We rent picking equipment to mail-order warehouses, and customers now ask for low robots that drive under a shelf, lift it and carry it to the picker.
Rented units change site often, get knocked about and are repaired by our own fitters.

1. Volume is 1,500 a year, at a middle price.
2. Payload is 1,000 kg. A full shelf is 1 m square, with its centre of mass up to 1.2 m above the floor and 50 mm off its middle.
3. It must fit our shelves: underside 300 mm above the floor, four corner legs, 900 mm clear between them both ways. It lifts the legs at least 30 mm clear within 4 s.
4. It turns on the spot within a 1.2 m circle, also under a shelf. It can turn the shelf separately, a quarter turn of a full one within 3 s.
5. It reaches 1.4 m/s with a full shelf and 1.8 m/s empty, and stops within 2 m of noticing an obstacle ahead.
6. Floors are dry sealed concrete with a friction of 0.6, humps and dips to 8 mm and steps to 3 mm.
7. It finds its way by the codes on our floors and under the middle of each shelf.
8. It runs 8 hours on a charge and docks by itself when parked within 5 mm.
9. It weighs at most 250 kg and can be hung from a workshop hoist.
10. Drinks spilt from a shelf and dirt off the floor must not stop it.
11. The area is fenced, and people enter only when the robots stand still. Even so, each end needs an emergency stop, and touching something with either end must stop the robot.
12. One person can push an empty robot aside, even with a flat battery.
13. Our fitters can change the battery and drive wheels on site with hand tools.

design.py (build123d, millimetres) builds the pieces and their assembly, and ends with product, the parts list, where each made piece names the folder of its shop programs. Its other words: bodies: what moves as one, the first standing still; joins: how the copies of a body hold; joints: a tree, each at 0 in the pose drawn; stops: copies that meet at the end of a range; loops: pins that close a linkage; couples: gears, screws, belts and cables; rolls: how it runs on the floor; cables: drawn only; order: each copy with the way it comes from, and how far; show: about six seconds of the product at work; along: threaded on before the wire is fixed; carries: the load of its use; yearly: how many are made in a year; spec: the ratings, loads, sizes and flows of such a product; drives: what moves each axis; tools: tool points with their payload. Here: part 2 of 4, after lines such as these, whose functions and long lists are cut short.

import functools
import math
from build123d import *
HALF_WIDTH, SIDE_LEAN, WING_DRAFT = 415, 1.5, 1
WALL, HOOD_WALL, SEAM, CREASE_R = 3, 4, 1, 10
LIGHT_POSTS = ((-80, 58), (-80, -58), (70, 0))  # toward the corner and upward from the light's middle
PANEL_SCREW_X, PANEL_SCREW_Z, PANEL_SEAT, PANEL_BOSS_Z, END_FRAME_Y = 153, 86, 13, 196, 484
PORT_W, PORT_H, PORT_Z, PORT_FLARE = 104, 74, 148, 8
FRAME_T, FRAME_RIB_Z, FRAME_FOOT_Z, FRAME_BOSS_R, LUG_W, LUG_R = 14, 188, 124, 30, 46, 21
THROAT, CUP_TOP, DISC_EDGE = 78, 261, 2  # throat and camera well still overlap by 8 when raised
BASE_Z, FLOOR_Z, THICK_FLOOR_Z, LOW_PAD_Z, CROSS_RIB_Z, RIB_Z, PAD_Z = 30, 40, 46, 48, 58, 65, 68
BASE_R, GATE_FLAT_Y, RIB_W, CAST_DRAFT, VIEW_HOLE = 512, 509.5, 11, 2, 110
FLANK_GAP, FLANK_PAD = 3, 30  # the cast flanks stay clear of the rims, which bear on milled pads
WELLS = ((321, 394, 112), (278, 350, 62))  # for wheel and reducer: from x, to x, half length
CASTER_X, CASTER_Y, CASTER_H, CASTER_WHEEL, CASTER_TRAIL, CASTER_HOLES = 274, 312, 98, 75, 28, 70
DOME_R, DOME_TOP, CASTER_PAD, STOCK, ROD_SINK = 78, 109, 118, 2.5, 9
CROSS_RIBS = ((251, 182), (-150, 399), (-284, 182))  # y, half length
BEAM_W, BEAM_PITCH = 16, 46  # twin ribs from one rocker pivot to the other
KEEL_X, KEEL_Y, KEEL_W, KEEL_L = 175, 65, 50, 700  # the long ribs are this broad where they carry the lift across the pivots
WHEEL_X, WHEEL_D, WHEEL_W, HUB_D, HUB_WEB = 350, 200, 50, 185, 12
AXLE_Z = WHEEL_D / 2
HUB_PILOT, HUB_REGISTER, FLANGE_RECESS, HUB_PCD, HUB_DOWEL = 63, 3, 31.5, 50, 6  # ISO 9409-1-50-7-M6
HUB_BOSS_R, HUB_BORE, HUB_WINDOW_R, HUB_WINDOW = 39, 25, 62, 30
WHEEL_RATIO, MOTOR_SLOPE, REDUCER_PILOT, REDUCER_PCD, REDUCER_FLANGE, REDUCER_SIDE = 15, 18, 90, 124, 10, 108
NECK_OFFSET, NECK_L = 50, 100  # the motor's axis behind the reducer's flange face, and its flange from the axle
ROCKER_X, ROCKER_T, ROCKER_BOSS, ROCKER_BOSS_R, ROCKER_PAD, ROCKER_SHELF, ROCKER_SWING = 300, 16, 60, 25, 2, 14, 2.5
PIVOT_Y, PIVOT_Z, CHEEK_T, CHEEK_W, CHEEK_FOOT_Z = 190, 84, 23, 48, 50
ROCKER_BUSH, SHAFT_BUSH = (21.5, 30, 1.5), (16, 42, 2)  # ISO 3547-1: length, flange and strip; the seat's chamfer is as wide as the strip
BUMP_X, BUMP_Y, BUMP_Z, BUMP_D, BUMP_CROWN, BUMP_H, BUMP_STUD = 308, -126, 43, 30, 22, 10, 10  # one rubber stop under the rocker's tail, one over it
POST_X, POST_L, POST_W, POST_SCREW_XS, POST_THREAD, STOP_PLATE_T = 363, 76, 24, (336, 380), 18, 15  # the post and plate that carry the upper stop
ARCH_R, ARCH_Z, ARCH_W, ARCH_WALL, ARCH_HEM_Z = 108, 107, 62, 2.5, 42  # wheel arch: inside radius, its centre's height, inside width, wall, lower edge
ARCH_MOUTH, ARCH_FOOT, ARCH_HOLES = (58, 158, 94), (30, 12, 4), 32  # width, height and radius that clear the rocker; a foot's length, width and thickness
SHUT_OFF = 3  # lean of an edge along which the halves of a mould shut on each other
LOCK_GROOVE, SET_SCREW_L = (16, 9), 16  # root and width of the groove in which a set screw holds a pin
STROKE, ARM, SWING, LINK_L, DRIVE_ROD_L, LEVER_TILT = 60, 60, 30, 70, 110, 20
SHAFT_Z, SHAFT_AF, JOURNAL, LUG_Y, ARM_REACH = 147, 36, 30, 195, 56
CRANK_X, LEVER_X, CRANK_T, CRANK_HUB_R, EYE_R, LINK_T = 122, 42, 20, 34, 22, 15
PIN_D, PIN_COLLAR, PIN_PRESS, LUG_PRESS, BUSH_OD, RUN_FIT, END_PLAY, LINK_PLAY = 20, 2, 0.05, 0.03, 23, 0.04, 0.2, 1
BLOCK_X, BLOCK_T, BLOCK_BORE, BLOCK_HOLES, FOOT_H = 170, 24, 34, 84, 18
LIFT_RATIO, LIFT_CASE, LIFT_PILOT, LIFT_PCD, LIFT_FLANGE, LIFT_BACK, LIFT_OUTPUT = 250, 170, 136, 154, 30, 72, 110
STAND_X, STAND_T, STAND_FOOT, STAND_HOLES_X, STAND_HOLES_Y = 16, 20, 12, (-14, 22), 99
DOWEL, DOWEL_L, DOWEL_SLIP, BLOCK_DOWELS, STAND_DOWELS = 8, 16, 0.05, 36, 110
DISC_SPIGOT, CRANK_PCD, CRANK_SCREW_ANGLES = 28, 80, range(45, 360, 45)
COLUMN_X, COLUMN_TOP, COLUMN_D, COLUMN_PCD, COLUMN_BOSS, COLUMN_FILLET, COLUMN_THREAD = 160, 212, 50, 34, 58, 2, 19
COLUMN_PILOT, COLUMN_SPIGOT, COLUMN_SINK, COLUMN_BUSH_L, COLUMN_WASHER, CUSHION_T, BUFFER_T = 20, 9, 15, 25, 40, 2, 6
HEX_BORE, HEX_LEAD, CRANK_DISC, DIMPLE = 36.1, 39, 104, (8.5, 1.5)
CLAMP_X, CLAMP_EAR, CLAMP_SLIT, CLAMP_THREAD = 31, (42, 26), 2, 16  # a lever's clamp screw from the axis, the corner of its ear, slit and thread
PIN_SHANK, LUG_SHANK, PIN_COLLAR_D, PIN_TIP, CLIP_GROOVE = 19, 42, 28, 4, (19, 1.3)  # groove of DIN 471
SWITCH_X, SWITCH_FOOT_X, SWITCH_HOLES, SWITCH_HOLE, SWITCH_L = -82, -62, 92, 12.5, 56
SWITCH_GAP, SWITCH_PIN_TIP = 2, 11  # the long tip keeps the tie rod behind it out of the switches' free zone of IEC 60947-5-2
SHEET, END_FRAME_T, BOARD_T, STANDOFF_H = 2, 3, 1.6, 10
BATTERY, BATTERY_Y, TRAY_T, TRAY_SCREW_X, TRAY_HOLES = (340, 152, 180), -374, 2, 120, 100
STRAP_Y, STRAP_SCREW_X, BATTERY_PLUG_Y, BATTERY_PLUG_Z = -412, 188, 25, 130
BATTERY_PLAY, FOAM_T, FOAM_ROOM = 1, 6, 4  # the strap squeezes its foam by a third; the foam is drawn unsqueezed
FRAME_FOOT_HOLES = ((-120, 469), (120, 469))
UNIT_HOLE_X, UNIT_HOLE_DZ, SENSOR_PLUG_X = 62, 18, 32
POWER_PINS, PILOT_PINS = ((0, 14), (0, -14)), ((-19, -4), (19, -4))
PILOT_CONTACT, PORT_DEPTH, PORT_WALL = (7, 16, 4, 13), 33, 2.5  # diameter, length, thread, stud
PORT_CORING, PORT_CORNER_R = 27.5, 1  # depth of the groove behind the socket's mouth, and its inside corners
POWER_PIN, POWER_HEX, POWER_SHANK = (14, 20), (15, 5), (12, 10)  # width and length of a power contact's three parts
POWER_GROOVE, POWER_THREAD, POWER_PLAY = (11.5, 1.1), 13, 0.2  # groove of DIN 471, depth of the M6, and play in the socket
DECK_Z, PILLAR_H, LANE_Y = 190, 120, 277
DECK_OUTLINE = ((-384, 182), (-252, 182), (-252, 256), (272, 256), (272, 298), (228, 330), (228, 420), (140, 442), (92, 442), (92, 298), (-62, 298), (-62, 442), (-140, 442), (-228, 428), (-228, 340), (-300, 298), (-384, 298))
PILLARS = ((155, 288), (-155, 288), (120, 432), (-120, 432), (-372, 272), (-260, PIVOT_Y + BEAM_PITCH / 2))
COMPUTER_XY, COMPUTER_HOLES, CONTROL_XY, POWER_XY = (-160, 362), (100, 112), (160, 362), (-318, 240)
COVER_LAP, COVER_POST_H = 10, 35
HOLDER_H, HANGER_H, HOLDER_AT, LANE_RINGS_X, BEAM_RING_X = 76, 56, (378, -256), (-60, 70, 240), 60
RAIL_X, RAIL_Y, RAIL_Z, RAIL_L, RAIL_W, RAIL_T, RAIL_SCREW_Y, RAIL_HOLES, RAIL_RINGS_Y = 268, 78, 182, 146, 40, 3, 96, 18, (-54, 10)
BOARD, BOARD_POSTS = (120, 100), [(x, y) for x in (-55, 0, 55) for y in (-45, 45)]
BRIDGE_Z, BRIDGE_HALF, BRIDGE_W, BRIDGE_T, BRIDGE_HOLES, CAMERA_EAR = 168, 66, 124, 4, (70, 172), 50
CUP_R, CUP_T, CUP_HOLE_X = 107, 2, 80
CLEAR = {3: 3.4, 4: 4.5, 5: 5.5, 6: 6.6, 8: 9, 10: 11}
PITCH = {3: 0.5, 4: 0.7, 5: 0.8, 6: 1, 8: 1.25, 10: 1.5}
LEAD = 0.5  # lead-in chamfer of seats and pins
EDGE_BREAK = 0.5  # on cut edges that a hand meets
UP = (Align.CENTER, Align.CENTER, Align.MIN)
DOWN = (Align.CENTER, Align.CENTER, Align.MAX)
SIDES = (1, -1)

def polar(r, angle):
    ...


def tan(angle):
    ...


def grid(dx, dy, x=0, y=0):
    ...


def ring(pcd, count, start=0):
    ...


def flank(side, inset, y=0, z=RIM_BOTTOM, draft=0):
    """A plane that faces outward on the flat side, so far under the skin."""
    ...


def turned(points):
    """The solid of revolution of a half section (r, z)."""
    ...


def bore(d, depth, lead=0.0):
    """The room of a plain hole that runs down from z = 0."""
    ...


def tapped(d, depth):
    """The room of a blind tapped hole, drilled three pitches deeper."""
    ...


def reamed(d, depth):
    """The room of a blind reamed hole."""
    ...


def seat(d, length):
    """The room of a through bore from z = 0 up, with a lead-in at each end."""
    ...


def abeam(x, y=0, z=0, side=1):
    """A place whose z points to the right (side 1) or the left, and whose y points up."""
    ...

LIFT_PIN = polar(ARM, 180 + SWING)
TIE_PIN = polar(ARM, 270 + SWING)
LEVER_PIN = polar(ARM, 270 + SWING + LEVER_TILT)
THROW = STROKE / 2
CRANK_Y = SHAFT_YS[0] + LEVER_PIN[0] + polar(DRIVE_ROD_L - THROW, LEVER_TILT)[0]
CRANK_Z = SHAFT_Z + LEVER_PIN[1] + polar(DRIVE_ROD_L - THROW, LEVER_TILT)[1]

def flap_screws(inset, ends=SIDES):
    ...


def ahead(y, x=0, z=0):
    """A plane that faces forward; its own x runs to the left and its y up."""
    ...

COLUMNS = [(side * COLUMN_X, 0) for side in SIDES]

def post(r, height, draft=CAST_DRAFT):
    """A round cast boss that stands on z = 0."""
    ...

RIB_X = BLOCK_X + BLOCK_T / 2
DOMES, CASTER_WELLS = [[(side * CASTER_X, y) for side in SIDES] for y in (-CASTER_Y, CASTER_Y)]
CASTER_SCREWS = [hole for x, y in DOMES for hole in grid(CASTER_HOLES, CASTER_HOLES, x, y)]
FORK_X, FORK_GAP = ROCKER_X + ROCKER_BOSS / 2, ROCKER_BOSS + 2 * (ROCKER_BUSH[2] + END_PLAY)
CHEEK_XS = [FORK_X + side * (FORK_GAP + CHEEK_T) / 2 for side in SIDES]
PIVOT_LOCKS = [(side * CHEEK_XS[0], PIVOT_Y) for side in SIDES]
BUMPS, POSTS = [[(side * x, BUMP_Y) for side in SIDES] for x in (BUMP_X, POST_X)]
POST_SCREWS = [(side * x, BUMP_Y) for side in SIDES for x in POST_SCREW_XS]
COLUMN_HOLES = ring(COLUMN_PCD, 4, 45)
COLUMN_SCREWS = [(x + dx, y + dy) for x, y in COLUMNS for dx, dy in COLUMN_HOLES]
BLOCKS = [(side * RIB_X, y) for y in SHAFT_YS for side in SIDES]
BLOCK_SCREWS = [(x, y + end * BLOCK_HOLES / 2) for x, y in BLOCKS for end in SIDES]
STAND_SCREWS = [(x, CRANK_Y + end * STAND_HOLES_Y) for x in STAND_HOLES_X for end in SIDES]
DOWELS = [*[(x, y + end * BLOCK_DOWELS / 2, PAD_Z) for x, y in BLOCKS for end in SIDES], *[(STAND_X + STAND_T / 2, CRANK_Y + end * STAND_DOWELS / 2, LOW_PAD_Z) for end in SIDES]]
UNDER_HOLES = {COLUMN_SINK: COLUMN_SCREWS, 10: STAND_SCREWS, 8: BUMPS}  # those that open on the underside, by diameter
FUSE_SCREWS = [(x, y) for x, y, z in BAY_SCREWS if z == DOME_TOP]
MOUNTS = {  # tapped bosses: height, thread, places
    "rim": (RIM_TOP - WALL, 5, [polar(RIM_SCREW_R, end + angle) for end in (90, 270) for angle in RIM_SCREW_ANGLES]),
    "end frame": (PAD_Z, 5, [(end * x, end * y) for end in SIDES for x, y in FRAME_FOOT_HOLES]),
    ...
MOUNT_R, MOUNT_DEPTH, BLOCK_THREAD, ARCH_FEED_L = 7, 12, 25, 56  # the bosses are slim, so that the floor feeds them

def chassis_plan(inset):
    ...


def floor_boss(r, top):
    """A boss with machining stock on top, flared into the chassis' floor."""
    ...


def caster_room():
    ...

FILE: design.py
@functools.cache
def chassis_casting():
    root = Plane.XY.offset(FLOOR_Z - 1)
    with BuildPart() as room:
        extrude(Pos(Z=FLOOR_Z - BASE_Z) * chassis_plan(RIB_W + 1), amount=40, taper=-CAST_DRAFT)
        fillet(room.edges().group_by(Axis.Z)[0], 4)
    with BuildPart() as chassis:
        extrude(chassis_plan(0), amount=RIB_Z - BASE_Z, taper=SIDE_LEAN)
        add(room.part, mode=Mode.SUBTRACT)
        add([cast_rib(2 * 472, RIB_Z - 1).moved(Pos(side * RIB_X, 0) * Rot(Z=90)) for side in SIDES])
        add([cast_rib(KEEL_L, RIB_Z, KEEL_W).moved(Pos(side * KEEL_X, KEEL_Y) * Rot(Z=90)) for side in SIDES])
        add([cast_rib(2 * half, CROSS_RIB_Z).moved(Pos(0, y)) for y, half in CROSS_RIBS])
        add([cast_rib(2 * CHEEK_XS[1], RIB_Z, BEAM_W).moved(Pos(0, PIVOT_Y + end * BEAM_PITCH / 2)) for end in SIDES])
        with Locations(*DOMES):
            add(floor_boss(DOME_R, DOME_TOP))
        with Locations(*CASTER_WELLS):  # a collar round each front caster
            add(floor_boss(DOME_R + 10, CROSS_RIB_Z))
        with Locations(*BUMPS):
            add(floor_boss(BUMP_D / 2 + 1, BUMP_Z))
        with Locations(*COLUMNS):
            add(floor_boss(COLUMN_BOSS / 2, PAD_Z))
        with BuildSketch(root):  # the fork of each rocker: a thick sole and two cheeks
            with Locations(*[(side * FORK_X, PIVOT_Y) for side in SIDES]):
                RectangleRounded(140, CHEEK_W + 6, 3)
        extrude(amount=LOW_PAD_Z - root.origin.Z, taper=CAST_DRAFT)
        with BuildSketch(root):
            with Locations(*[(side * (x - end * 1.5), PIVOT_Y) for side in SIDES for x, end in zip(CHEEK_XS, SIDES)]):
                RectangleRounded(CHEEK_T + 6, CHEEK_W, 5)
            with Locations(*POSTS):
                RectangleRounded(POST_L, POST_W, 5)
        extrude(amount=DOME_TOP + STOCK - root.origin.Z, taper=1.5)
        with BuildSketch(Plane.XY.offset(BASE_Z)):  # pads for the rims and the hood
            with Locations(*[(at.origin.X, at.origin.Y) for at in flap_screws(HOOD_WALL + WALL + STOCK)]):
                Rectangle(11, FLANK_PAD)
        extrude(amount=RIB_Z - BASE_Z, taper=SIDE_LEAN)
        add([floor_boss(MOUNT_R, z).moved(Pos(x, y)) for z, _, places in MOUNTS.values() for x, y in places])
        with BuildSketch(root):
            with Locations(*BLOCKS):
                RectangleRounded(BLOCK_T, BLOCK_HOLES + 28, 8)
        extrude(amount=PAD_Z + STOCK - root.origin.Z, taper=CAST_DRAFT)
        with BuildSketch(root):
            with Locations((sum(STAND_HOLES_X) / 2, CRANK_Y)):
                RectangleRounded(66, 2 * STAND_HOLES_Y + 28, 8)
        extrude(amount=LOW_PAD_Z + STOCK - root.origin.Z, taper=CAST_DRAFT)
        with BuildSketch(root):  # thick floor that takes the lift drive's reaction to the ribs
            with Locations((0, CROSS_RIBS[0][0])):
                Rectangle(2 * RIB_X, BASE_R, align=(Align.CENTER, Align.MIN))
            Circle(BASE_R - RIB_W / 2, mode=Mode.INTERSECT)
        extrude(amount=THICK_FLOOR_Z - root.origin.Z, taper=CAST_DRAFT)
        with BuildSketch(root):  # pads that feed the wheel arches' front bosses from the forks
            with Locations(*[(side * WHEEL_X, -BUMP_Y - MOUNT_R - 4) for side in SIDES]):
                RectangleRounded(ARCH_HOLES + 2 * (MOUNT_R + 4), ARCH_FEED_L, 5, align=(Align.CENTER, Align.MIN))
        extrude(amount=THICK_FLOOR_Z - root.origin.Z, taper=CAST_DRAFT)
        with BuildSketch(root):  # webs from the caster domes to the long ribs, and from the collars to the twin ribs
            with Locations(*[(side * (RIB_X + 14), -CASTER_Y) for side in SIDES]):
                Rectangle(28, 76)
            with Locations(*[(side * (RIB_X + CHEEK_XS[1]) / 2, PIVOT_Y + BEAM_PITCH) for side in SIDES]):
                Rectangle(CHEEK_XS[1] - RIB_X - 4, BEAM_PITCH)
        extrude(amount=CROSS_RIB_Z - root.origin.Z, taper=CAST_DRAFT)
        with Locations(*DOMES):
            add(caster_room(), mode=Mode.SUBTRACT)
        with Locations(*[(x, y, RIB_Z) for x, y in CASTER_WELLS]):
            add(post(DOME_R, BASE_Z - RIB_Z), mode=Mode.SUBTRACT)
        for start, end, half in WELLS:
            with BuildSketch(Plane.XY.offset(BASE_Z)):
                with Locations(*[(side * (start + end) / 2, 0) for side in SIDES]):
                    RectangleRounded(end - start, 2 * half, 12)
            extrude(amount=FLOOR_Z - BASE_Z + 1, taper=-CAST_DRAFT, mode=Mode.SUBTRACT)
        with Locations((0, 0, FLOOR_Z)):
            add(post(VIEW_HOLE / 2, BASE_Z - FLOOR_Z), mode=Mode.SUBTRACT)
    return chassis.part


def cast_rib(length, top, width=RIB_W):
    """A rib along x with its draft and root radii."""
    half = [(width / 2 + 6, FLOOR_Z - 2), (width / 2 + 6, FLOOR_Z), (width / 2, FLOOR_Z), (width / 2 - (top - FLOOR_Z) * tan(CAST_DRAFT), top)]
    with BuildPart() as rib:
        with BuildSketch(Plane.YZ) as section:
            Polygon(*half, *[(-y, z) for y, z in half[::-1]], align=None)
            fillet(section.vertices().filter_by(lambda v: abs(abs(v.X) - width / 2) < 0.01), 4)
        extrude(amount=length / 2, both=True)
    return rib.part


def make_chassis():
    with BuildPart() as chassis:
        add(chassis_casting())
        split(bisect_by=Plane.XY.offset(DOME_TOP), keep=Keep.BOTTOM)
        split(bisect_by=ahead(GATE_FLAT_Y), keep=Keep.BOTTOM)
        split(bisect_by=Plane((0, GATE_FLAT_Y - EDGE_BREAK, BASE_Z), z_dir=(0, 1, -1)), keep=Keep.BOTTOM)
        for side in SIDES:
            split(bisect_by=flank(side, HOOD_WALL + WALL), keep=Keep.BOTTOM)
        mounts = [(x, y, z) for z, _, places in MOUNTS.values() for x, y in places]
        with Locations(*mounts):
            Cylinder(10, 5, align=UP, mode=Mode.SUBTRACT)
            add(tapped(5, MOUNT_DEPTH), mode=Mode.SUBTRACT)
        with Locations(*[(x, y, PAD_Z) for x, y in BLOCKS]):
            Box(BLOCK_T, BLOCK_HOLES + 30, 5, align=UP, mode=Mode.SUBTRACT)
        with Locations((sum(STAND_HOLES_X) / 2, CRANK_Y, LOW_PAD_Z)):
            Box(70, 2 * STAND_HOLES_Y + 30, 5, align=UP, mode=Mode.SUBTRACT)
        with Locations(*[(x, y, PAD_Z) for x, y in COLUMNS]):
            Cylinder(COLUMN_BOSS / 2, 5, align=UP, mode=Mode.SUBTRACT)
            add(bore(COLUMN_PILOT, COLUMN_SPIGOT + 1, LEAD), mode=Mode.SUBTRACT)
        with Locations(*[Pos(x, y, BASE_Z) * Rot(X=180) for x, y in COLUMN_SCREWS]):
            CounterBoreHole(CLEAR[8] / 2, COLUMN_SINK / 2, ROD_SINK, PAD_Z - BASE_Z)
        with Locations(*[(x, y, BUMP_Z) for x, y in BUMPS]):
            Cylinder(BUMP_D / 2 + 1, 5, align=UP, mode=Mode.SUBTRACT)
            add(bore(8, BUMP_Z - BASE_Z), mode=Mode.SUBTRACT)
        with Locations(*[(side * FORK_X, PIVOT_Y, CHEEK_FOOT_Z) for side in SIDES]):
            Box(FORK_GAP, CHEEK_W, DOME_TOP, align=UP, mode=Mode.SUBTRACT)
        with Locations(*[abeam(side * FORK_X, PIVOT_Y, PIVOT_Z) for side in SIDES]):
            Cylinder(PIN_D / 2, FORK_GAP + 2 * CHEEK_T + 6, mode=Mode.SUBTRACT)
        with Locations(*[(x, y, PAD_Z) for x, y in BLOCK_SCREWS]):
            add(tapped(10, BLOCK_THREAD), mode=Mode.SUBTRACT)
        with Locations(*[(x, y, DOME_TOP) for x, y in POST_SCREWS]):
            add(tapped(8, POST_THREAD), mode=Mode.SUBTRACT)
        with Locations(*[(x, y, LOW_PAD_Z) for x, y in STAND_SCREWS]):
            add(bore(10, LOW_PAD_Z - BASE_Z), mode=Mode.SUBTRACT)
        with Locations(*DOWELS):
            add(reamed(DOWEL, DOWEL_L / 2), mode=Mode.SUBTRACT)
        for d, places in ((8, CASTER_SCREWS + PIVOT_LOCKS), (5, FUSE_SCREWS)):
            with Locations(*[(x, y, DOME_TOP) for x, y in places]):
                add(bore(d, 20), mode=Mode.SUBTRACT)
        with Locations(*[(x, y, CASTER_H) for x, y in DOMES]):
            add(bore(CASTER_PAD + 4, 5), mode=Mode.SUBTRACT)
        with Locations(*flap_screws(HOOD_WALL + WALL - 1)):
            add(bore(5, RIB_W + 4), mode=Mode.SUBTRACT)
        for d, places in UNDER_HOLES.items():
            with Locations(*[Pos(x, y, BASE_Z) * Rot(X=180) for x, y in places]):
                add(bore(d, 2 * EDGE_BREAK, EDGE_BREAK), mode=Mode.SUBTRACT)
    return chassis.part


# ======== Wheels and rockers

HUB_SEAT = HUB_WEB / 2 + 2
HUB_BOSS = HUB_SEAT + HUB_REGISTER
HUB_PIN, *HUB_HOLES = ring(HUB_PCD, 8)
REDUCER_HOLES = ring(REDUCER_PCD, 4, 45)
# The right rocker: origin on the axle at the reducer's seat; x runs forward, y up and z out toward the wheel
ROCKER_HOLES = ring(REDUCER_PCD, 4, 45 - MOTOR_SLOPE)
ROCKER_PIVOT, SHELF_Y = (PIVOT_Y, PIVOT_Z - AXLE_Z), CASTER_H - AXLE_Z
SHELF_HOLES = grid(CASTER_HOLES, CASTER_HOLES, CASTER_Y, CASTER_X - ROCKER_X)
WEB_HOLE = SHELF_HOLES[2]  # the one that ends blind in the web
TAIL_SWING = (PIVOT_Y - BUMP_Y + BUMP_CROWN / 2) * tan(ROCKER_SWING)
TAIL_UNDER, TAIL_OVER = BUMP_Z + BUMP_H + TAIL_SWING - AXLE_Z, DOME_TOP - BUMP_H - TAIL_SWING - AXLE_Z
ROCKER_PIN_L, ROCKER_NOSE, STOP_FACE = round(FORK_GAP + 2 * CHEEK_T), CASTER_Y + 48, BUMP_D + 8


@functools.cache
def hub_casting():
    rim, face = HUB_D / 2, WHEEL_W / 2 + 2
    with BuildPart() as hub:
        with BuildSketch(Plane.XZ) as section:
            Polygon((0, 0), (rim + 3, 0), (rim + 2.2, face), (rim - 8, face), (rim - 9, HUB_WEB / 2), (HUB_BOSS_R + 2, HUB_WEB / 2), (HUB_BOSS_R, HUB_BOSS + 2), (0, HUB_BOSS + 2), align=None)
            fillet(section.vertices().filter_by(lambda v: abs(v.Y - HUB_WEB / 2) < 0.01), 3)
        revolve(axis=Axis.Z)
        with Locations(*[(x, y, HUB_WEB) for x, y in ring(2 * HUB_WINDOW_R, 6)]):
            add(post(HUB_WINDOW / 2, -HUB_WEB, 3), mode=Mode.SUBTRACT)
        mirror(about=Plane.XY)
    return hub.part


def make_wheel_hub():
    with BuildPart() as hub:
        add(hub_casting())
        Cylinder(HUB_D / 2, WHEEL_W, mode=Mode.INTERSECT)
        with Locations((0, 0, HUB_BOSS + 5), (0, 0, -HUB_BOSS - 5)):
            Cylinder(HUB_BOSS_R + 4, 10, mode=Mode.SUBTRACT)
        with Locations(Pos(Z=-HUB_BOSS) * Rot(X=180)):
            add(bore(HUB_PILOT, HUB_REGISTER, LEAD), mode=Mode.SUBTRACT)
        Hole(HUB_BORE / 2)
        with Locations(HUB_PIN):
            Hole((HUB_DOWEL + DOWEL_SLIP) / 2)
        with Locations(*HUB_HOLES):
            Hole(CLEAR[6] / 2)
    return hub.part


def make_tyre():
    r, half = WHEEL_D / 2, WHEEL_W / 2
    with BuildPart() as tyre:
        with BuildSketch(Plane.XZ) as section:
            Polygon((HUB_D / 2, -half), (r - 0.3, -half), (r, 0), (r - 0.3, half), (HUB_D / 2, half), align=None)
            fillet(section.vertices().group_by(Axis.X)[1], 3)
        revolve(axis=Axis.Z)
    return tyre.part


@functools.cache
def rocker_casting():
    parting, shelf = Plane.XY.offset(ROCKER_PAD), CASTER_HOLES + 24
    tail, tail_low, tail_high, nose_top = BUMP_Y - BUMP_CROWN / 2, TAIL_UNDER - STOCK, TAIL_OVER + STOCK, SHELF_Y + ROCKER_SHELF + 1
    nose, belly, under = ROCKER_NOSE + STOCK, ROCKER_PIVOT[1] - ROCKER_BOSS_R - 5, SHELF_Y - STOCK - 1
    lower = [(tail, tail_low), (-92, tail_low), (-64, belly + 3), (40, -69), (66, belly), (PIVOT_Y + ROCKER_BOSS_R, belly), (CASTER_Y - shelf / 2 - 8, under), (nose, under)]
    upper = [(nose, nose_top), (CASTER_Y + 18, nose_top), (250, 46), (66, 46), (-42, 71), (-72, 6), (BUMP_Y + STOP_FACE / 2 + 4, tail_high), (tail, tail_high)]  # the low nose passes under the stop button
    with BuildPart() as rocker:
        with BuildSketch(parting) as web:
            Polygon(*lower, *upper, align=None)
            fillet(web.vertices(), 6)
        extrude(amount=ROCKER_T, taper=CAST_DRAFT)
        with Locations((*ROCKER_PIVOT, ROCKER_PAD + ROCKER_T)):
            add(turned([(0, 0), (ROCKER_BOSS_R + 3.5, 0), (ROCKER_BOSS_R, 4), (ROCKER_BOSS_R - 1.5, ROCKER_BOSS - ROCKER_T), (0, ROCKER_BOSS - ROCKER_T)]))
        with BuildSketch(parting):  # pads for the reducer and the inner bush
            RectangleRounded(REDUCER_SIDE, REDUCER_SIDE, 10, rotation=-MOTOR_SLOPE)
            with Locations(ROCKER_PIVOT):
                Circle(ROCKER_BOSS_R - 3)
        extrude(amount=-2 * ROCKER_PAD, taper=5)
        with BuildSketch(parting):  # shelf over the caster
            with Locations((CASTER_Y, under + 0.2)):
                RectangleRounded(shelf, SHELF_Y + ROCKER_SHELF - under, 3, align=(Align.CENTER, Align.MIN))
        extrude(amount=CASTER_X - shelf / 2 - ROCKER_X - ROCKER_PAD, taper=1.2)
        with Locations((0, 0, ROCKER_PAD + ROCKER_T)):
            add(post(REDUCER_PILOT / 2 - 2, -ROCKER_T), mode=Mode.SUBTRACT)
        with Locations((0, 0, -ROCKER_PAD)):
            add(post(REDUCER_PILOT / 2 - 2, 2 * ROCKER_PAD), mode=Mode.SUBTRACT)
    return rocker.part


@functools.cache
def make_right_rocker():
    with BuildPart() as rocker:
        add(rocker_casting())
        split(bisect_by=Plane.XY.offset(ROCKER_BOSS), keep=Keep.BOTTOM)
        split(bisect_by=Plane.YZ.offset(ROCKER_NOSE), keep=Keep.BOTTOM)
        Box(2 * (PIVOT_Y + ROCKER_BOSS_R), WHEEL_D, 5, align=DOWN, mode=Mode.SUBTRACT)
        with Locations(Rot(X=180)):
            add(bore(REDUCER_PILOT, ROCKER_PAD + ROCKER_T, LEAD), mode=Mode.SUBTRACT)
        with Locations(*ROCKER_HOLES):
            Hole(4)
        with Locations(Pos(*ROCKER_PIVOT, ROCKER_BOSS), Pos(*ROCKER_PIVOT) * Rot(X=180)):
            add(bore(BUSH_OD, ROCKER_BOSS, ROCKER_BUSH[2]), mode=Mode.SUBTRACT)
        for at, length, face in (((CASTER_Y, SHELF_Y), CASTER_PAD, Align.MAX), ((BUMP_Y, TAIL_UNDER), STOP_FACE, Align.MAX), ((BUMP_Y, TAIL_OVER), STOP_FACE, Align.MIN)):
            with Locations(at):
                Box(length, 20, 200, align=(Align.CENTER, face, Align.CENTER), mode=Mode.SUBTRACT)
        for x, z in SHELF_HOLES:
            with Locations(Pos(x, SHELF_Y, z) * Rot(X=90)):
                add(tapped(8, ROCKER_SHELF) if (x, z) == WEB_HOLE else bore(8, ROCKER_SHELF + 1), mode=Mode.SUBTRACT)
    return rocker.part


def make_left_rocker():
    with BuildPart() as rocker:
        add(make_right_rocker())
        mirror(about=Plane.YZ, mode=Mode.REPLACE)
    return rocker.part


def make_rocker_pin():
    with BuildPart() as pin:
        Cylinder((PIN_D - RUN_FIT) / 2, ROCKER_PIN_L)
        chamfer(pin.edges().filter_by(GeomType.CIRCLE), 1)
        with Locations((0, 0, CHEEK_XS[0] - FORK_X - LOCK_GROOVE[1] / 2)):
            add(tube(PIN_COLLAR_D, *LOCK_GROOVE), mode=Mode.SUBTRACT)
    return pin.part


def stop_plate_outline():
    with BuildSketch() as outline:
        Circle(BUMP_D / 2)
        Rectangle(POST_SCREW_XS[1] + POST_W / 2 - BUMP_X, POST_W, align=(Align.MIN, Align.CENTER))
        fillet(outline.vertices().filter_by(lambda v: abs(v.Y) > 1), 5)
    return outline.sketch


STOP_PLATE_HOLES, STOP_PLATE_THREADS = [(x - BUMP_X, 0) for x in POST_SCREW_XS], {8: (0, 0), 5: (WHEEL_X - BUMP_X, 0)}


def make_stop_plate():
    """It reaches over the rocker's tail and holds the upper rubber stop, and the wheel arch's rear foot."""
    with BuildPart() as plate:
        extrude(stop_plate_outline(), amount=STOP_PLATE_T)
        with Locations(*STOP_PLATE_HOLES):
            Hole(CLEAR[8] / 2)
        for d, at in STOP_PLATE_THREADS.items():
            with Locations(at):
                Hole(d / 2)
    return plate.part


ARCH_FEET = [(0, BUMP_Y, DOME_TOP + STOP_PLATE_T), *[(side * ARCH_HOLES / 2, -BUMP_Y, PAD_Z) for side in SIDES]]


def arch_room(grow):
    """The room in which a wheel runs, so much larger; all its sides have a degree of draft."""
    r, half = ARCH_R + grow, ARCH_W / 2 + grow
    spring, rise = polar(r, 1)
    hem = spring + (ARCH_Z + rise - ARCH_HEM_Z) * tan(1)
    with BuildPart() as room:
        with BuildSketch(Plane.YZ):
            with BuildLine():
                Polyline((spring, ARCH_Z + rise), (hem, ARCH_HEM_Z), (-hem, ARCH_HEM_Z), (-spring, ARCH_Z + rise))
                CenterArc((0, ARCH_Z), r, 1, 178)
            make_face()
        extrude(amount=ARCH_W, both=True)
        for side in SIDES:
            split(bisect_by=Plane((side * half, 0, ARCH_Z + ARCH_R), z_dir=(side, 0, tan(1))), keep=Keep.BOTTOM)
        fillet([e for f in room.faces().filter_by(lambda f: abs(f.normal_at().X) > 0.9) for e in f.edges() if e.center().Z > ARCH_HEM_Z + 1], 2 + grow)
    return room.part


def arch_openings():
    """A mouth in each side for the rocker, and room for the core under each foot: a slot that the stop post backs, and a shallow flat."""
    (length, width, _), (mouth, sill, hub) = ARCH_FOOT, ARCH_MOUTH
    with BuildPart() as openings:
        with BuildSketch(*[Plane((side * mouth / 2, 0, sill), x_dir=(0, side, 0), z_dir=(side, 0, -tan(SHUT_OFF))) for side in SIDES]):
            Rectangle(4 * ARCH_R, sill, align=(Align.CENTER, Align.MAX))
            with Locations((0, AXLE_Z - sill)):
                Circle(hub)
        extrude(amount=ARCH_W)
        slot, flat = ARCH_WALL - ARCH_R - length, ARCH_R + ARCH_WALL + (ARCH_Z - PAD_Z) * tan(1) - 0.1 + length
        for y, z, across, lean in ((slot, DOME_TOP + STOP_PLATE_T, width + 1, SHUT_OFF), (flat, PAD_Z, ARCH_W, 1)):
            with BuildSketch(Plane.XY.offset(z)):
                with Locations((0, y)):
                    Rectangle(across, 2 * length)
            extrude(amount=ARCH_HEM_Z - z - 1, taper=-lean)
    return openings.part


def make_wheel_arch():
    """It keeps what the tyre throws off the electrics, and sheds it through the wheel's well. One piece serves both sides."""
    length, width, thick = ARCH_FOOT
    with BuildPart() as arch:
        add(arch_room(ARCH_WALL))
        for x, y, z in ARCH_FEET:
            with BuildSketch(Plane.XY.offset(z)):
                with Locations((x, y - math.copysign(length / 2 - 8, y))):
                    RectangleRounded(width, length, 4)
            extrude(amount=thick, taper=1)
        add(arch_room(0), mode=Mode.SUBTRACT)
        add(arch_openings(), mode=Mode.SUBTRACT)
        with Locations(*ARCH_FEET):
            Cone(3, 3.1, thick, align=UP, mode=Mode.SUBTRACT)
    return arch.part


def hull(*circles):
    """The taut outline round circles (x, y, r), given anticlockwise."""
    corners = []
    for (x0, y0, r0), (x1, y1, r1) in zip(circles, circles[1:] + circles[:1]):
        out = math.degrees(math.atan2(y1 - y0, x1 - x0) - math.acos((r0 - r1) / math.hypot(x1 - x0, y1 - y0)))
        corners += [Vector(x0, y0) + polar(r0, out), Vector(x1, y1) + polar(r1, out)]
    with BuildSketch() as outline:
        with BuildLine():
            for start, end, then in zip(corners[::2], corners[1::2], corners[2::2] + corners[:1]):
                Line(start, end)
                TangentArc(end, then, tangent=end - start)
        make_face()
    return outline.sketch


def tube(outer, inner, length):
    with BuildPart() as sleeve:
        with BuildSketch():
            Circle(outer / 2)
            Circle(inner / 2, mode=Mode.SUBTRACT)
        extrude(amount=length)
    return sleeve.part


def make_buffer():
    return tube(COLUMN_D, JOURNAL + 2 * COLUMN_FILLET, BUFFER_T)


# ======== Lift

HEX_HALF, SHAFT_HALF = BLOCK_X - 2 - END_PLAY, BLOCK_X + 18
PIN_GROOVE = PIN_COLLAR + LINK_T + LINK_PLAY
COLUMN_SHOULDER, COLUMN_L = FRAME_FOOT_Z - BUFFER_T - PAD_Z, COLUMN_TOP - PAD_Z
CRANK_SCREWS = [polar(CRANK_PCD / 2, angle) for angle in CRANK_SCREW_ANGLES]
CRANK_DOWELS = [polar(CRANK_PCD / 2, side * 112.5) for side in SIDES]
LIFT_HOLES = ring(LIFT_PCD, 8, 22.5)
STAND_CLAMPS = [(side * 76, -60) for side in SIDES]
LEVER_SEATS = (-CRANK_X - CRANK_T / 2, LEVER_X + CRANK_T / 2, CRANK_X + CRANK_T / 2)


def make_cross_shaft():
    with BuildPart() as shaft:
        with BuildSketch():
            RegularPolygon(SHAFT_AF / 2, 6, major_radius=False)
        extrude(amount=SHAFT_HALF, both=True)
        run, lead = (JOURNAL - RUN_FIT) / 2, HEX_LEAD / 2
        half = [(0, SHAFT_HALF), (run - 1, SHAFT_HALF), (run, SHAFT_HALF - 1), (run, HEX_HALF), (lead, HEX_HALF), (lead + 3, HEX_HALF - 3)]
        add(turned([*half, *[(r, -z) for r, z in half[::-1]]]), mode=Mode.INTERSECT)
        r, depth = DIMPLE[0] / 2, DIMPLE[1]
        with Locations(*[Pos(0, SHAFT_AF / 2, z) * Rot(X=-90) for z in LEVER_SEATS]):  # each lever's set screw finds its place in a dimple
            add(turned([(0, 0), (r, 0), (r, -depth), (0, -depth - r * tan(31))]), mode=Mode.SUBTRACT)
    return shaft.part


def lever_outline(*pins):
    arm = hull((0, 0, CRANK_HUB_R), *[(*pin, EYE_R) for pin in pins])
    with BuildSketch() as outline:
        with Locations((0, CLAMP_EAR[1])):
            RectangleRounded(CLAMP_EAR[0], CLAMP_EAR[1] + 44, 3, align=(Align.MIN, Align.MAX))
        add(arm)
    return outline.sketch


def lever(*pins):
    """Its hub is slit at one corner of the hexagon, and an M10 screw draws it tight on the shaft."""
    with BuildPart() as arm:
        extrude(lever_outline(*pins), amount=CRANK_T)
        with Locations(*pins):
            add(seat(PIN_D, CRANK_T), mode=Mode.SUBTRACT)
        with BuildSketch():
            RegularPolygon(HEX_BORE / 2, 6, major_radius=False)
            Rectangle(ARM, CLAMP_SLIT, align=(Align.MIN, Align.CENTER))
        extrude(amount=CRANK_T, mode=Mode.SUBTRACT)
        with Locations(Pos(0, CRANK_HUB_R, CRANK_T / 2) * Rot(X=-90)):  # set screw
            add(bore(8, 20), mode=Mode.SUBTRACT)
        with Locations(Pos(CLAMP_X, -CLAMP_SLIT / 2, CRANK_T / 2) * Rot(X=-90)):
            add(tapped(10, CLAMP_THREAD), mode=Mode.SUBTRACT)
            Cylinder(CLEAR[10] / 2, CRANK_HUB_R, align=UP, mode=Mode.SUBTRACT)
    return arm.part


def make_bell_crank():
    return lever(LIFT_PIN, TIE_PIN)


def make_drive_lever():
    return lever(LEVER_PIN)


def rod_outline(length):
    with BuildSketch() as outline:
        with Locations((0, 0), (length, 0)):
            Circle(EYE_R - 1)
        Rectangle(length, 26, align=(Align.MIN, Align.CENTER))
        fillet(outline.vertices().filter_by(lambda v: abs(v.Y) > 1), 15)
    return outline.sketch


def eye_rod(length):
    with BuildPart() as rod:
        extrude(rod_outline(length), amount=LINK_T)
        with Locations((0, 0), (length, 0)):
            add(seat(BUSH_OD, LINK_T), mode=Mode.SUBTRACT)
    return rod.part


def make_lift_link():
    return eye_rod(LINK_L)


def make_tie_rod():
    return eye_rod(2 * LUG_Y)


def make_drive_rod():
    return eye_rod(DRIVE_ROD_L)


def collared_pin(shank, tight, tip=PIN_TIP):
    press, run, end = (PIN_D + tight) / 2, (PIN_D - RUN_FIT) / 2, PIN_GROOVE + tip
    with BuildPart() as pin:
        add(turned([(0, -shank), (press, -shank), (press, 0), (PIN_COLLAR_D / 2, 0), (PIN_COLLAR_D / 2, PIN_COLLAR), (run, PIN_COLLAR), (run, end), (0, end)]))
        chamfer([pin.edges().filter_by(GeomType.CIRCLE).sort_by(Axis.Z)[k] for k in (0, -1)], 0.8)
        with Locations((0, 0, PIN_GROOVE)):
            add(tube(PIN_COLLAR_D, *CLIP_GROOVE), mode=Mode.SUBTRACT)
    return pin.part


def make_pivot_pin():
    return collared_pin(PIN_SHANK, PIN_PRESS)


def make_switch_pin():
    """The pivot pin whose end the lift switches look at."""
    return collared_pin(PIN_SHANK, PIN_PRESS, SWITCH_PIN_TIP)


def make_lug_pin():
    """The pivot pin for the aluminium lift frame: a long, light press, and a groove for its set screw."""
    with BuildPart() as pin:
        add(collared_pin(LUG_SHANK, LUG_PRESS))
        with Locations((0, 0, -(LUG_SHANK + LOCK_GROOVE[1]) / 2)):
            add(tube(PIN_COLLAR_D, *LOCK_GROOVE), mode=Mode.SUBTRACT)
    return pin.part


@functools.cache
def block_casting():
    base = PAD_Z - SHAFT_Z
    half = [(BLOCK_HOLES / 2 + 12, base - STOCK), (BLOCK_HOLES / 2 + 12, base + FOOT_H + 2), (28, base + FOOT_H + 2), (24, 0)]
    with BuildPart() as block:
        with BuildSketch(Plane.XY.offset(-2)) as outline:
            Polygon(*half, *[(-y, z) for y, z in half[::-1]], align=None)
            Circle(29)
            fillet(outline.vertices().filter_by(lambda v: v.Y < -1), 4)
        extrude(amount=BLOCK_T + 2, taper=1.5)
    return block.part


def make_bearing_block():
    base = PAD_Z - SHAFT_Z
    with BuildPart() as block:
        add(block_casting())
        split(bisect_by=Plane.XY)
        split(bisect_by=Plane.XZ.offset(-base), keep=Keep.BOTTOM)
        with Locations(Rot(X=180)):
            add(bore(BLOCK_BORE, BLOCK_T, SHAFT_BUSH[2]), mode=Mode.SUBTRACT)
        with Locations(*[(end * (BLOCK_HOLES / 2 + 6), base + FOOT_H + 5, BLOCK_T / 2) for end in SIDES]):
            Box(30, 10, 2 * BLOCK_T, mode=Mode.SUBTRACT)
        with Locations(Pos(0, base, BLOCK_T / 2) * Rot(X=90)):
            with GridLocations(BLOCK_HOLES, 0, 2, 1):
                add(bore(CLEAR[10], FOOT_H), mode=Mode.SUBTRACT)
            with GridLocations(BLOCK_DOWELS, 0, 2, 1):
                add(reamed(DOWEL + DOWEL_SLIP, DOWEL_L / 2 + 1), mode=Mode.SUBTRACT)
    return block.part

@functools.cache
def stand_casting():
    """Origin on the reducer's axis at its seat; z runs toward the crank, y up."""
    base, back = LOW_PAD_Z - CRANK_Z, Plane.XY.offset(STAND_T)
    with BuildPart() as stand:
        with BuildSketch(back):
            Circle(LIFT_CASE / 2 + 1)
            Rectangle(LIFT_CASE + 2, STOCK - base, align=(Align.CENTER, Align.MAX))
        extrude(amount=-STAND_T - 2, taper=CAST_DRAFT)
        with BuildSketch(back):  # a foot on each side of the reducer
            with Locations(*[(end * (STAND_HOLES_Y - 20), base + STAND_FOOT / 2) for end in SIDES]):
                RectangleRounded(68, STAND_FOOT + 6, 3)
        extrude(amount=-64, taper=1.2)
        with Locations((0, 0, -2)):
            add(post(LIFT_PILOT / 2 - 2, STAND_T + 2), mode=Mode.SUBTRACT)
    return stand.part


def make_reducer_stand():
    base = LOW_PAD_Z - CRANK_Z
    with BuildPart() as stand:
        add(stand_casting())
        split(bisect_by=Plane.XZ.offset(-base), keep=Keep.BOTTOM)
        Cylinder(LIFT_CASE / 2 + 1, 4, align=DOWN, mode=Mode.SUBTRACT)
        with Locations(Rot(X=180)):
            add(bore(LIFT_PILOT, STAND_T, LEAD), mode=Mode.SUBTRACT)
        with Locations(*LIFT_HOLES):
            Hole(4)
        with Locations(*STAND_CLAMPS):  # tooling holes
            Hole(CLEAR[6] / 2)
        with Locations(*[Pos(y - CRANK_Y, base, x - STAND_X) * Rot(X=90) for x, y in STAND_SCREWS]):
            add(bore(CLEAR[10], STAND_FOOT), mode=Mode.SUBTRACT)
            with Locations((0, 0, -STAND_FOOT)):
                add(bore(20, 4), mode=Mode.SUBTRACT)
        with Locations(*[Pos(end * STAND_DOWELS / 2, base, STAND_T / 2) * Rot(X=90) for end in SIDES]):
            add(reamed(DOWEL + DOWEL_SLIP, DOWEL_L / 2 + 1), mode=Mode.SUBTRACT)
    return stand.part


def make_crank_disc():
    with BuildPart() as crank:
        Cylinder(CRANK_DISC / 2, CRANK_T, align=UP)
        chamfer(crank.edges().filter_by(GeomType.CIRCLE), 1)
        add(seat(DISC_SPIGOT, CRANK_T), mode=Mode.SUBTRACT)
        with Locations((THROW, 0, CRANK_T)):
            add(bore(PIN_D, CRANK_T, LEAD), mode=Mode.SUBTRACT)
        with Locations(*[(x, y, CRANK_T) for x, y in CRANK_SCREWS]):
            CounterBoreHole(CLEAR[8] / 2, 7.5, ROD_SINK)
        with Locations(*CRANK_DOWELS):
            Hole(DOWEL / 2)
    return crank.part


def make_guide_column():
    run, spigot = (JOURNAL - RUN_FIT) / 2, (COLUMN_PILOT - RUN_FIT) / 2
    with BuildPart() as column:
        with BuildSketch(Plane.XZ) as section:
            Polygon((0, -COLUMN_SPIGOT), (spigot, -COLUMN_SPIGOT), (spigot, 0), (COLUMN_D / 2, 0), (COLUMN_D / 2, COLUMN_SHOULDER), (run, COLUMN_SHOULDER), (run, COLUMN_L), (0, COLUMN_L), align=None)
            fillet(section.vertices().sort_by_distance((run, COLUMN_SHOULDER))[0], COLUMN_FILLET)
        revolve(axis=Axis.Z)
        chamfer([column.edges().filter_by(GeomType.CIRCLE).sort_by(Axis.Z)[k] for k in (0, -1)], 1)
        with Locations(Pos(Z=COLUMN_L)):
            add(tapped(10, 20), mode=Mode.SUBTRACT)
        with Locations(*[Pos(x, y) * Rot(X=180) for x, y in COLUMN_HOLES]):
            add(tapped(8, COLUMN_THREAD), mode=Mode.SUBTRACT)
    return column.part


# ======== Sheet metal and charging socket
# Each bent piece is one section: the corners (x, z) of its under face, its thickness and its width along y.

END_FRAME_FOLD = ([(-22, 0), (0, 0), (0, PANEL_BOSS_Z + 12 - PAD_Z)], END_FRAME_T, 2 * PANEL_SCREW_X + 24)
RAIL_FOLD = ([(-30, PAD_Z - RAIL_Z), (0, PAD_Z - RAIL_Z), (0, 0), (RAIL_L, 0)], RAIL_T, RAIL_W)
BRIDGE_RISE = BRIDGE_Z - BRIDGE_T - LOW_PAD_Z
BRIDGE_FOLD = ([(-BRIDGE_HALF - 32, -BRIDGE_RISE), (-BRIDGE_HALF, -BRIDGE_RISE), (-BRIDGE_HALF, 0), (BRIDGE_HALF, 0), (BRIDGE_HALF, -BRIDGE_RISE), (BRIDGE_HALF + 32, -BRIDGE_RISE)], BRIDGE_T, BRIDGE_W)
TRAY_HALF = BATTERY[1] / 2 + TRAY_T + BATTERY_PLAY
TRAY_FOLD = ([(-TRAY_HALF, 18), (-TRAY_HALF, 0), (TRAY_HALF, 0), (TRAY_HALF, 18)], TRAY_T, BATTERY[0] - 20)
BATTERY_Z = LOW_PAD_Z + TRAY_T
STRAP_HALF, STRAP_RISE = BATTERY[0] / 2 + BATTERY_PLAY, BATTERY_Z + BATTERY[2] + FOAM_ROOM - PAD_Z
STRAP_FOLD = ([(-STRAP_HALF - 28, -STRAP_RISE), (-STRAP_HALF, -STRAP_RISE), (-STRAP_HALF, 0), (STRAP_HALF, 0), (STRAP_HALF, -STRAP_RISE), (STRAP_HALF + 28, -STRAP_RISE)], SHEET, 36)
SWITCH_FOLD = ([(-30, 0), (0, 0), (0, 42)], SHEET, SWITCH_HOLES + 16)
STANDOFFS = [(x + dx, y + dy) for x, y in (CONTROL_XY, POWER_XY) for dx, dy in BOARD_POSTS]
COVER_POSTS = [at for at in BOARD_POSTS if at[0]]
LANE_RINGS = [(x, LANE_Y) for x in LANE_RINGS_X]
UNIT_HOLES = grid(2 * UNIT_HOLE_X, 2 * UNIT_HOLE_DZ)
SWITCH_Z = SHAFT_Z + TIE_PIN[1]


def folded(corners, t, width):
    """A strip with square bends of one thickness' radius."""
    under = [Vector(*c) for c in corners]
    ways = [(b - a).normalized() for a, b in zip(under, under[1:])]
    lifts = [Vector(-w.Y, w.X) * t for w in ways]
    over = [p + a + b for p, a, b in zip(under, [Vector(), *lifts], [*lifts, Vector()])]
    with BuildPart() as strip:
        with BuildSketch(Plane.XZ) as section:
            Polygon(*under, *over[::-1], align=None)
            for k in range(1, len(ways)):
                inner, outer = (over[k], under[k]) if ways[k - 1].cross(ways[k]).Z > 0 else (under[k], over[k])
                fillet(section.vertices().sort_by_distance(inner)[0], t)
                fillet(section.vertices().sort_by_distance(outer)[0], 2 * t)
        extrude(amount=width / 2, both=True)
        fillet(strip.edges().filter_by(lambda e: abs(e.length - t) < 0.001), 3)
    return strip.part


def make_end_frame():
    with BuildPart() as frame:
        add(folded(*END_FRAME_FOLD))
        with BuildSketch(Plane.YZ):
            with Locations((0, PORT_Z - PAD_Z)):
                RectangleRounded(90, 66, 8)
                with Locations(*UNIT_HOLES):
                    Circle(CLEAR[4] / 2)
            for z, d in ((PANEL_SCREW_Z, 6.4), (PANEL_BOSS_Z, 4.8)):
                with Locations(*[(side * PANEL_SCREW_X, z - PAD_Z) for side in SIDES]):
                    Circle(d / 2)
        extrude(amount=-END_FRAME_T, mode=Mode.SUBTRACT)
        with Locations(*[(y - END_FRAME_Y, x) for x, y in FRAME_FOOT_HOLES]):
            Hole(3)
    return frame.part


def make_deck():
    with BuildPart() as deck:
        with BuildSketch() as outline:
            Polygon(*DECK_OUTLINE, align=None)
            fillet(outline.vertices(), 5)
        extrude(amount=SHEET)
        with Locations(*PILLARS):
            Hole(3.25)
        with Locations(*LANE_RINGS):
            Hole(3.2)
        with Locations((0, LANE_Y)):  # for cable ties
            with GridLocations(88, 28, 6, 2):
                Hole(2.5)
        with Locations(*STANDOFFS):
            Hole(2.1)
        with Locations(*grid(*COMPUTER_HOLES, *COMPUTER_XY)):
            Hole(2.7)
    return deck.part


def make_board_cover():
    """A roof against what is splashed or dropped in under the raised table."""
    with BuildPart() as cover:
        with BuildSketch():
            RectangleRounded(BOARD[0] + 2 * COVER_LAP, BOARD[1] + 2 * COVER_LAP, COVER_LAP)
            with Locations(*COVER_POSTS):
                Circle(CLEAR[3] / 2, mode=Mode.SUBTRACT)
        extrude(amount=SHEET)
    return cover.part


def make_loom_rail():
    """Carries the loom over a wheel's reducer."""
    with BuildPart() as rail:
        add(folded(*RAIL_FOLD))
        with Locations(*[(RAIL_Y - RAIL_SCREW_Y, end * RAIL_HOLES / 2) for end in SIDES]):
            Hole(3)
        with Locations(*[(RAIL_Y - y, 0) for y in RAIL_RINGS_Y]):
            Hole(2.5)
    return rail.part


def make_camera_bridge():
    with BuildPart() as bridge:
        add(folded(*BRIDGE_FOLD))
        with GridLocations(*BRIDGE_HOLES[::-1], 2, 2):
            Hole(3)
        with PolarLocations(CAMERA_EAR, 4):
            Hole(2)
        Hole(4)  # room for the camera well's gate mark
    return bridge.part


def make_camera_well():
    """The cup round the upward camera, which keeps dirt and fingers out of the mechanism."""
    height = CUP_TOP - BRIDGE_Z
    mouth = CUP_R + height * tan(2)
    with BuildPart() as well:
        with BuildSketch(Plane.XZ) as section:
            Polygon((0, 0), (CUP_R, 0), (mouth, height), (mouth - CUP_T, height), (CUP_R - CUP_T, CUP_T), (0, CUP_T), align=None)
            fillet(section.vertices().sort_by_distance((CUP_R - CUP_T, CUP_T))[0], 4)
            fillet(section.vertices().sort_by_distance((CUP_R, 0))[0], 4 + CUP_T)
        revolve(axis=Axis.Z)
        with PolarLocations(CAMERA_EAR, 4):
            Hole(CLEAR[4] / 2)
        with Locations((CUP_HOLE_X, 0)):  # passes the camera's plug
            Hole(10)
    return well.part


def make_battery_tray():
    with BuildPart() as tray:
        add(folded(*TRAY_FOLD))
        with GridLocations(TRAY_HOLES, 2 * TRAY_SCREW_X, 2, 2):
            Hole(3)
    return tray.part


def make_battery_strap():
    with BuildPart() as strap:
        add(folded(*STRAP_FOLD))
        with GridLocations(2 * STRAP_SCREW_X, 0, 2, 1):
            Hole(3.25)
    return strap.part


def make_battery_pad():
    with BuildPart() as pad:
        Box(BATTERY[0] - 20, 32, FOAM_T, align=UP)
    return pad.part


def make_switch_bracket():
    with BuildPart() as bracket:
        add(folded(*SWITCH_FOLD))
        with BuildSketch(Plane.YZ):
            with Locations(*[(end * TIE_PIN[0], SWITCH_Z - PAD_Z) for end in SIDES]):
                Circle(SWITCH_HOLE / 2)
        extrude(amount=-SHEET, mode=Mode.SUBTRACT)
        with Locations(*[(SWITCH_X - SWITCH_FOOT_X, end * SWITCH_HOLES / 2) for end in SIDES]):
            Hole(3)
    return bracket.part


def funnel(grow, floor):
    """The room that the charger's plug enters, so much wider; its flared mouth centres the plug before it meets the pins."""
    with BuildPart() as room:
        for z, inset in ((floor, PORT_FLARE + 0.4), (PORT_DEPTH - PORT_FLARE - 1 - grow / 2, PORT_FLARE), (PORT_DEPTH - 2 * grow, 1.5 * grow)):
            with BuildSketch(Plane.XY.offset(z)):
                RectangleRounded(PORT_W - 6 + 2 * (grow - inset), PORT_H - 6 + 2 * (grow - inset), 4)
        loft(ruled=True)
    return room.part


def hexagon(flats, depth, draft=0):
    """A hexagonal prism that runs down from z = 0."""
    with BuildPart() as prism:
        with BuildSketch():
            RegularPolygon(flats / 2, 6, major_radius=False)
        extrude(amount=-depth, taper=draft)
    return prism.part


def make_charging_socket():
    with BuildPart() as socket:
        with BuildSketch():
            RectangleRounded(PORT_W - 0.5, PORT_H - 0.5, 6)
        extrude(amount=PORT_DEPTH, taper=1)
        with BuildSketch():
            RectangleRounded(2 * UNIT_HOLE_X + 16, 2 * UNIT_HOLE_DZ + 16, 6)
        extrude(amount=WALL, taper=1)
        fillet(socket.edges().filter_by(Axis.Y).group_by(Axis.Z)[1].sort_by_distance((0, 0, 0))[:2], PORT_WALL / 2)
        with BuildSketch():  # cored out from behind
            RectangleRounded(PORT_W - 2 * PORT_WALL, PORT_H - 2 * PORT_WALL, 4)
        extrude(amount=PORT_CORING, taper=1, mode=Mode.SUBTRACT)
        add(funnel(PORT_WALL, 0))
        knee, floor = socket.edges().filter_by(Plane.XY).group_by(Axis.Z)[-3:-1]
        fillet(floor, PORT_CORNER_R)
        fillet(knee, PORT_WALL)
        add(funnel(0, WALL), mode=Mode.SUBTRACT)
        fillet(socket.faces().sort_by_distance((0, 0, WALL))[0].edges(), PORT_WALL / 2)
        with Locations(*POWER_PINS):  # a boss, whose pocket keeps the contact from turning
            add(hexagon(POWER_HEX[0] + 2 * WALL, POWER_HEX[1], 1))
            add(hexagon(POWER_HEX[0] + 1.5 * POWER_PLAY, POWER_HEX[1], 0.6).moved(Pos(Z=WALL)), mode=Mode.SUBTRACT)
            Hole((POWER_SHANK[0] + POWER_PLAY) / 2)
        with Locations(*PILOT_PINS, *UNIT_HOLES):
            Hole(2.15)
    return socket.part


POWER_CLIP_Z, POWER_END = -POWER_HEX[1] - WALL - POWER_PLAY, -POWER_HEX[1] - POWER_SHANK[1]


def make_power_contact():
    """Its hexagon takes the tightening torque and a circlip keeps it in. The lug is screwed straight onto its end face, with no plastic in the joint."""
    (pin, length), shank = (POWER_PIN[0] / 2, POWER_PIN[1]), POWER_SHANK[0] / 2
    with BuildPart() as contact:
        add(turned([(0, POWER_END), (shank - LEAD, POWER_END), (shank, POWER_END + LEAD), (shank, 0), (pin, 0), (pin, length - 1.5), (pin - 1.5, length), (0, length)]))
        add(hexagon(*POWER_HEX))
        with Locations(Pos(Z=POWER_CLIP_Z) * Rot(X=180)):
            add(tube(POWER_HEX[0], *POWER_GROOVE), mode=Mode.SUBTRACT)
        with Locations(Pos(Z=POWER_END) * Rot(X=180)):
            add(tapped(6, POWER_THREAD), mode=Mode.SUBTRACT)
    return contact.part


def make_pilot_contact():
    """A pin with a threaded stud, and a relief at its shoulder."""
    d, length, thread, stud = PILOT_CONTACT
    r, relief, root = thread / 2, 2 * PITCH[thread], thread / 2 - 0.75 * PITCH[thread]
    return turned([(0, -stud), (r - LEAD, -stud), (r, LEAD - stud), (r, -relief), (root, -relief), (root, 0), (d / 2, 0), (d / 2, length - 1.5), (d / 2 - 1.5, length), (0, length)])


# ======== Circuit boards


def make_control_board():
    with BuildPart() as board:
        with BuildSketch():
            RectangleRounded(*BOARD, 3)
            with Locations(*BOARD_POSTS):
                Circle(1.6, mode=Mode.SUBTRACT)
        extrude(amount=BOARD_T)
    return board.part


def make_power_board():
    return make_control_board()


def make_light_board():
    half = [(84, 66), (-88, 66), (-88, 47), (56, 47)]
    with BuildPart() as board:
        with BuildSketch() as outline:
            Polygon(*half, *[(u, -v) for u, v in half[::-1]], align=None)
            fillet(outline.vertices(), 3)
            with Locations(*LIGHT_POSTS):
                Circle(1.6, mode=Mode.SUBTRACT)
        extrude(amount=BOARD_T)
    return board.part



SERVO_750 = dict(flange=80, length=150, pilot=70, pcd=90, screw=6, shaft=19, reach=35, key=2.5)
SERVO_400 = dict(flange=60, length=130, pilot=50, pcd=70, screw=5, shaft=14, reach=30, key=2)
SERVO_FLANGE, PLUG_H, UNIT_GAP = 10, 16, 0.05


def rotor_section(size, grow=0.0):
    """Shaft, magnet drum and brake disc."""
    r, drum, end = size["shaft"] / 2 + grow, size["flange"] / 4 + grow, -size["length"]
    steps = [(size["reach"], r), (-18 + grow, drum), (end + 64 - grow, r), (end + 48 + grow, drum + 7), (end + 42 - grow, r), (end + 16 - grow, 0)]
    return [(0, size["reach"]), *[p for (z, radius), (below, _) in zip(steps, steps[1:]) for p in ((radius, z), (radius, below))], (0, steps[-1][0])]


def servo_plugs(size):
    """The middles of the power-and-brake plug and of the encoder plug."""
    return [Vector(0, (size["flange"] + PLUG_H) / 2, back - size["length"]) for back in (62, 16)]


def make_servo(size):
    side, length = size["flange"], size["length"]
    with BuildPart() as case:
        with BuildSketch():
            RectangleRounded(side, side, 5)
        extrude(amount=-length)
        chamfer(case.edges().group_by(Axis.Z)[0], 2)
        with BuildSketch(Plane.XY.offset(-SERVO_FLANGE)):  # flutes for the screws and their driver
            with GridLocations(side, side, 2, 2):
                RectangleRounded(0.37 * side, 0.37 * side, size["screw"])
        extrude(amount=-length, mode=Mode.SUBTRACT)
        with BuildSketch(Plane.XY.offset(30 - length), Plane.XY.offset(76 - length)):  # joints of the encoder cap and the brake
            Rectangle(side, side)
            Rectangle(side - 2, side - 2, mode=Mode.SUBTRACT)
        extrude(amount=1, mode=Mode.SUBTRACT)
        Cylinder(size["pilot"] / 2 - 0.02, 3, align=UP)
        with Locations(*servo_plugs(size)):
            Box(22, PLUG_H, 20)
        with Locations(*ring(size["pcd"], 4, 45)):
            Hole(CLEAR[size["screw"]] / 2)
        add(turned(rotor_section(size, UNIT_GAP)), mode=Mode.SUBTRACT)
    return case.part


def make_rotor(size):
    with BuildPart() as rotor:
        add(turned(rotor_section(size)))
        chamfer(rotor.edges().sort_by(Axis.Z)[-1], LEAD)
        with BuildSketch(Plane.YZ):  # its key, DIN 6885
            with Locations((0, size["reach"] - 13)):
                SlotOverall(22, size["screw"], rotation=90)
        extrude(amount=size["shaft"] / 2 + size["key"])
    return rotor.part


def input_section(size, length, grow=0.0):
    r = size["shaft"] / 2 + 7 + grow
    return [(0, 4 - grow), (r - 2, 4 - grow), (r - 2, 9 - grow), (r, 9 - grow), (r, length + grow), (0, length + grow)]


def make_reducer_input(size, length):
    """The hollow input shaft, in the motor's coordinates."""
    with BuildPart() as hub:
        add(turned(input_section(size, length)))
        Cylinder(size["shaft"] / 2, size["reach"] + 1, align=UP, mode=Mode.SUBTRACT)
        Box(size["shaft"] / 2 + size["key"] + 0.3, size["screw"], size["reach"] + 1, align=(Align.MIN, Align.CENTER, Align.MIN), mode=Mode.SUBTRACT)
    return hub.part


def with_motor_seat(housing, size, place, length):
    """A reducer's housing with the flange, pilot and threads that take its motor."""
    with BuildPart() as case:
        add(housing)
        with BuildSketch(Plane(place)):
            RectangleRounded(size["flange"], size["flange"], 5)
        extrude(amount=14)
        with Locations(place):
            Cylinder(size["pilot"] / 2, 4, align=UP, mode=Mode.SUBTRACT)
            add(turned(input_section(size, length, UNIT_GAP)), mode=Mode.SUBTRACT)
            with Locations(*ring(size["pcd"], 4, 45)):
                Cylinder(size["screw"] / 2, 12, align=UP, mode=Mode.SUBTRACT)
    return case.part


WHEEL_MOTOR_AT = abeam(NECK_L, 0, -NECK_OFFSET, -1)
LIFT_MOTOR_AT = Pos(Z=-LIFT_BACK)
TURN_MOTOR_AT = abeam(62, 0, -52, -1)
WHEEL_FLANGE_Z, LIFT_FLANGE_Z = WHEEL_X - HUB_SEAT - ROCKER_X, LEVER_X - STAND_X
WHEEL_INPUT_L, LIFT_INPUT_L, TURN_INPUT_L = NECK_L - 10.2, LIFT_BACK - 20.2, 51.8
PINION_SEAT = FRAME_T + 2


def make_wheel_reducer():
    with BuildPart() as case:
        with BuildSketch():
            RectangleRounded(REDUCER_SIDE, REDUCER_SIDE, 10)
            with Locations(*REDUCER_HOLES):
                Circle(CLEAR[8] / 2, mode=Mode.SUBTRACT)
        extrude(amount=-REDUCER_FLANGE)
        nose = REDUCER_PILOT / 2 - 0.02
        add(turned([(0, -94), (40, -94), (46, -88), (46, 0), (nose, 0), (nose, 32), (nose - 2, 34), (0, 34)]))
        with Locations(WHEEL_MOTOR_AT):
            Cylinder(33, NECK_L, align=UP)
        add(turned([(0, -70), (10.05, -70), (10.05, -15.05), (HUB_PILOT / 2 + UNIT_GAP, -15.05), (HUB_PILOT / 2 + UNIT_GAP, 34), (0, 34)]), mode=Mode.SUBTRACT)
    return with_motor_seat(case.part, SERVO_750, WHEEL_MOTOR_AT, WHEEL_INPUT_L)


def make_wheel_flange():
    r, face = HUB_PILOT / 2 - 0.01, WHEEL_FLANGE_Z
    with BuildPart() as flange:
        add(turned([(0, -69), (10, -69), (10, -15), (r, -15), (r, face - LEAD), (r - LEAD, face), (FLANGE_RECESS / 2, face), (FLANGE_RECESS / 2, face - 6), (0, face - 6)]))
        with Locations(*[(x, y, face) for x, y in HUB_HOLES]):
            add(bore(6, 16), mode=Mode.SUBTRACT)
        with Locations((*HUB_PIN, face)):
            add(reamed(HUB_DOWEL, DOWEL_L / 2), mode=Mode.SUBTRACT)
    return flange.part


def make_lift_reducer():
    r, rim, back = LIFT_PILOT / 2 - 0.02, LIFT_CASE / 2, 13 - LIFT_BACK
    with BuildPart() as case:
        add(turned([(0, back), (r - 4, back), (r, back + 4), (r, -LIFT_FLANGE), (rim, -LIFT_FLANGE), (rim, 0), (r, 0), (r, 21), (r - 1, 22), (0, 22)]))
        with Locations(*LIFT_HOLES):
            Hole(CLEAR[8] / 2)
        with Locations((0, 0, 22)):
            add(bore(LIFT_OUTPUT, 42.05), mode=Mode.SUBTRACT)
    return with_motor_seat(case.part, SERVO_750, LIFT_MOTOR_AT, LIFT_INPUT_L)


def make_lift_flange():
    r, face, spigot = LIFT_OUTPUT / 2 - UNIT_GAP, LIFT_FLANGE_Z, DISC_SPIGOT / 2 - 0.02
    with BuildPart() as flange:
        add(turned([(0, -20), (r, -20), (r, face), (spigot, face), (spigot, face + 7), (spigot - 1, face + 8), (0, face + 8)]))
        with Locations(*[(x, y, face) for x, y in CRANK_SCREWS]):
            add(bore(8, 16), mode=Mode.SUBTRACT)
        with Locations(*[(x, y, face) for x, y in CRANK_DOWELS]):  # the crank disc's dowels slide in, so no press bears on the output bearing
            add(reamed(DOWEL + 2 * DOWEL_SLIP, DOWEL_L / 2 + 1), mode=Mode.SUBTRACT)  # the pilot centres the disc
    return flange.part
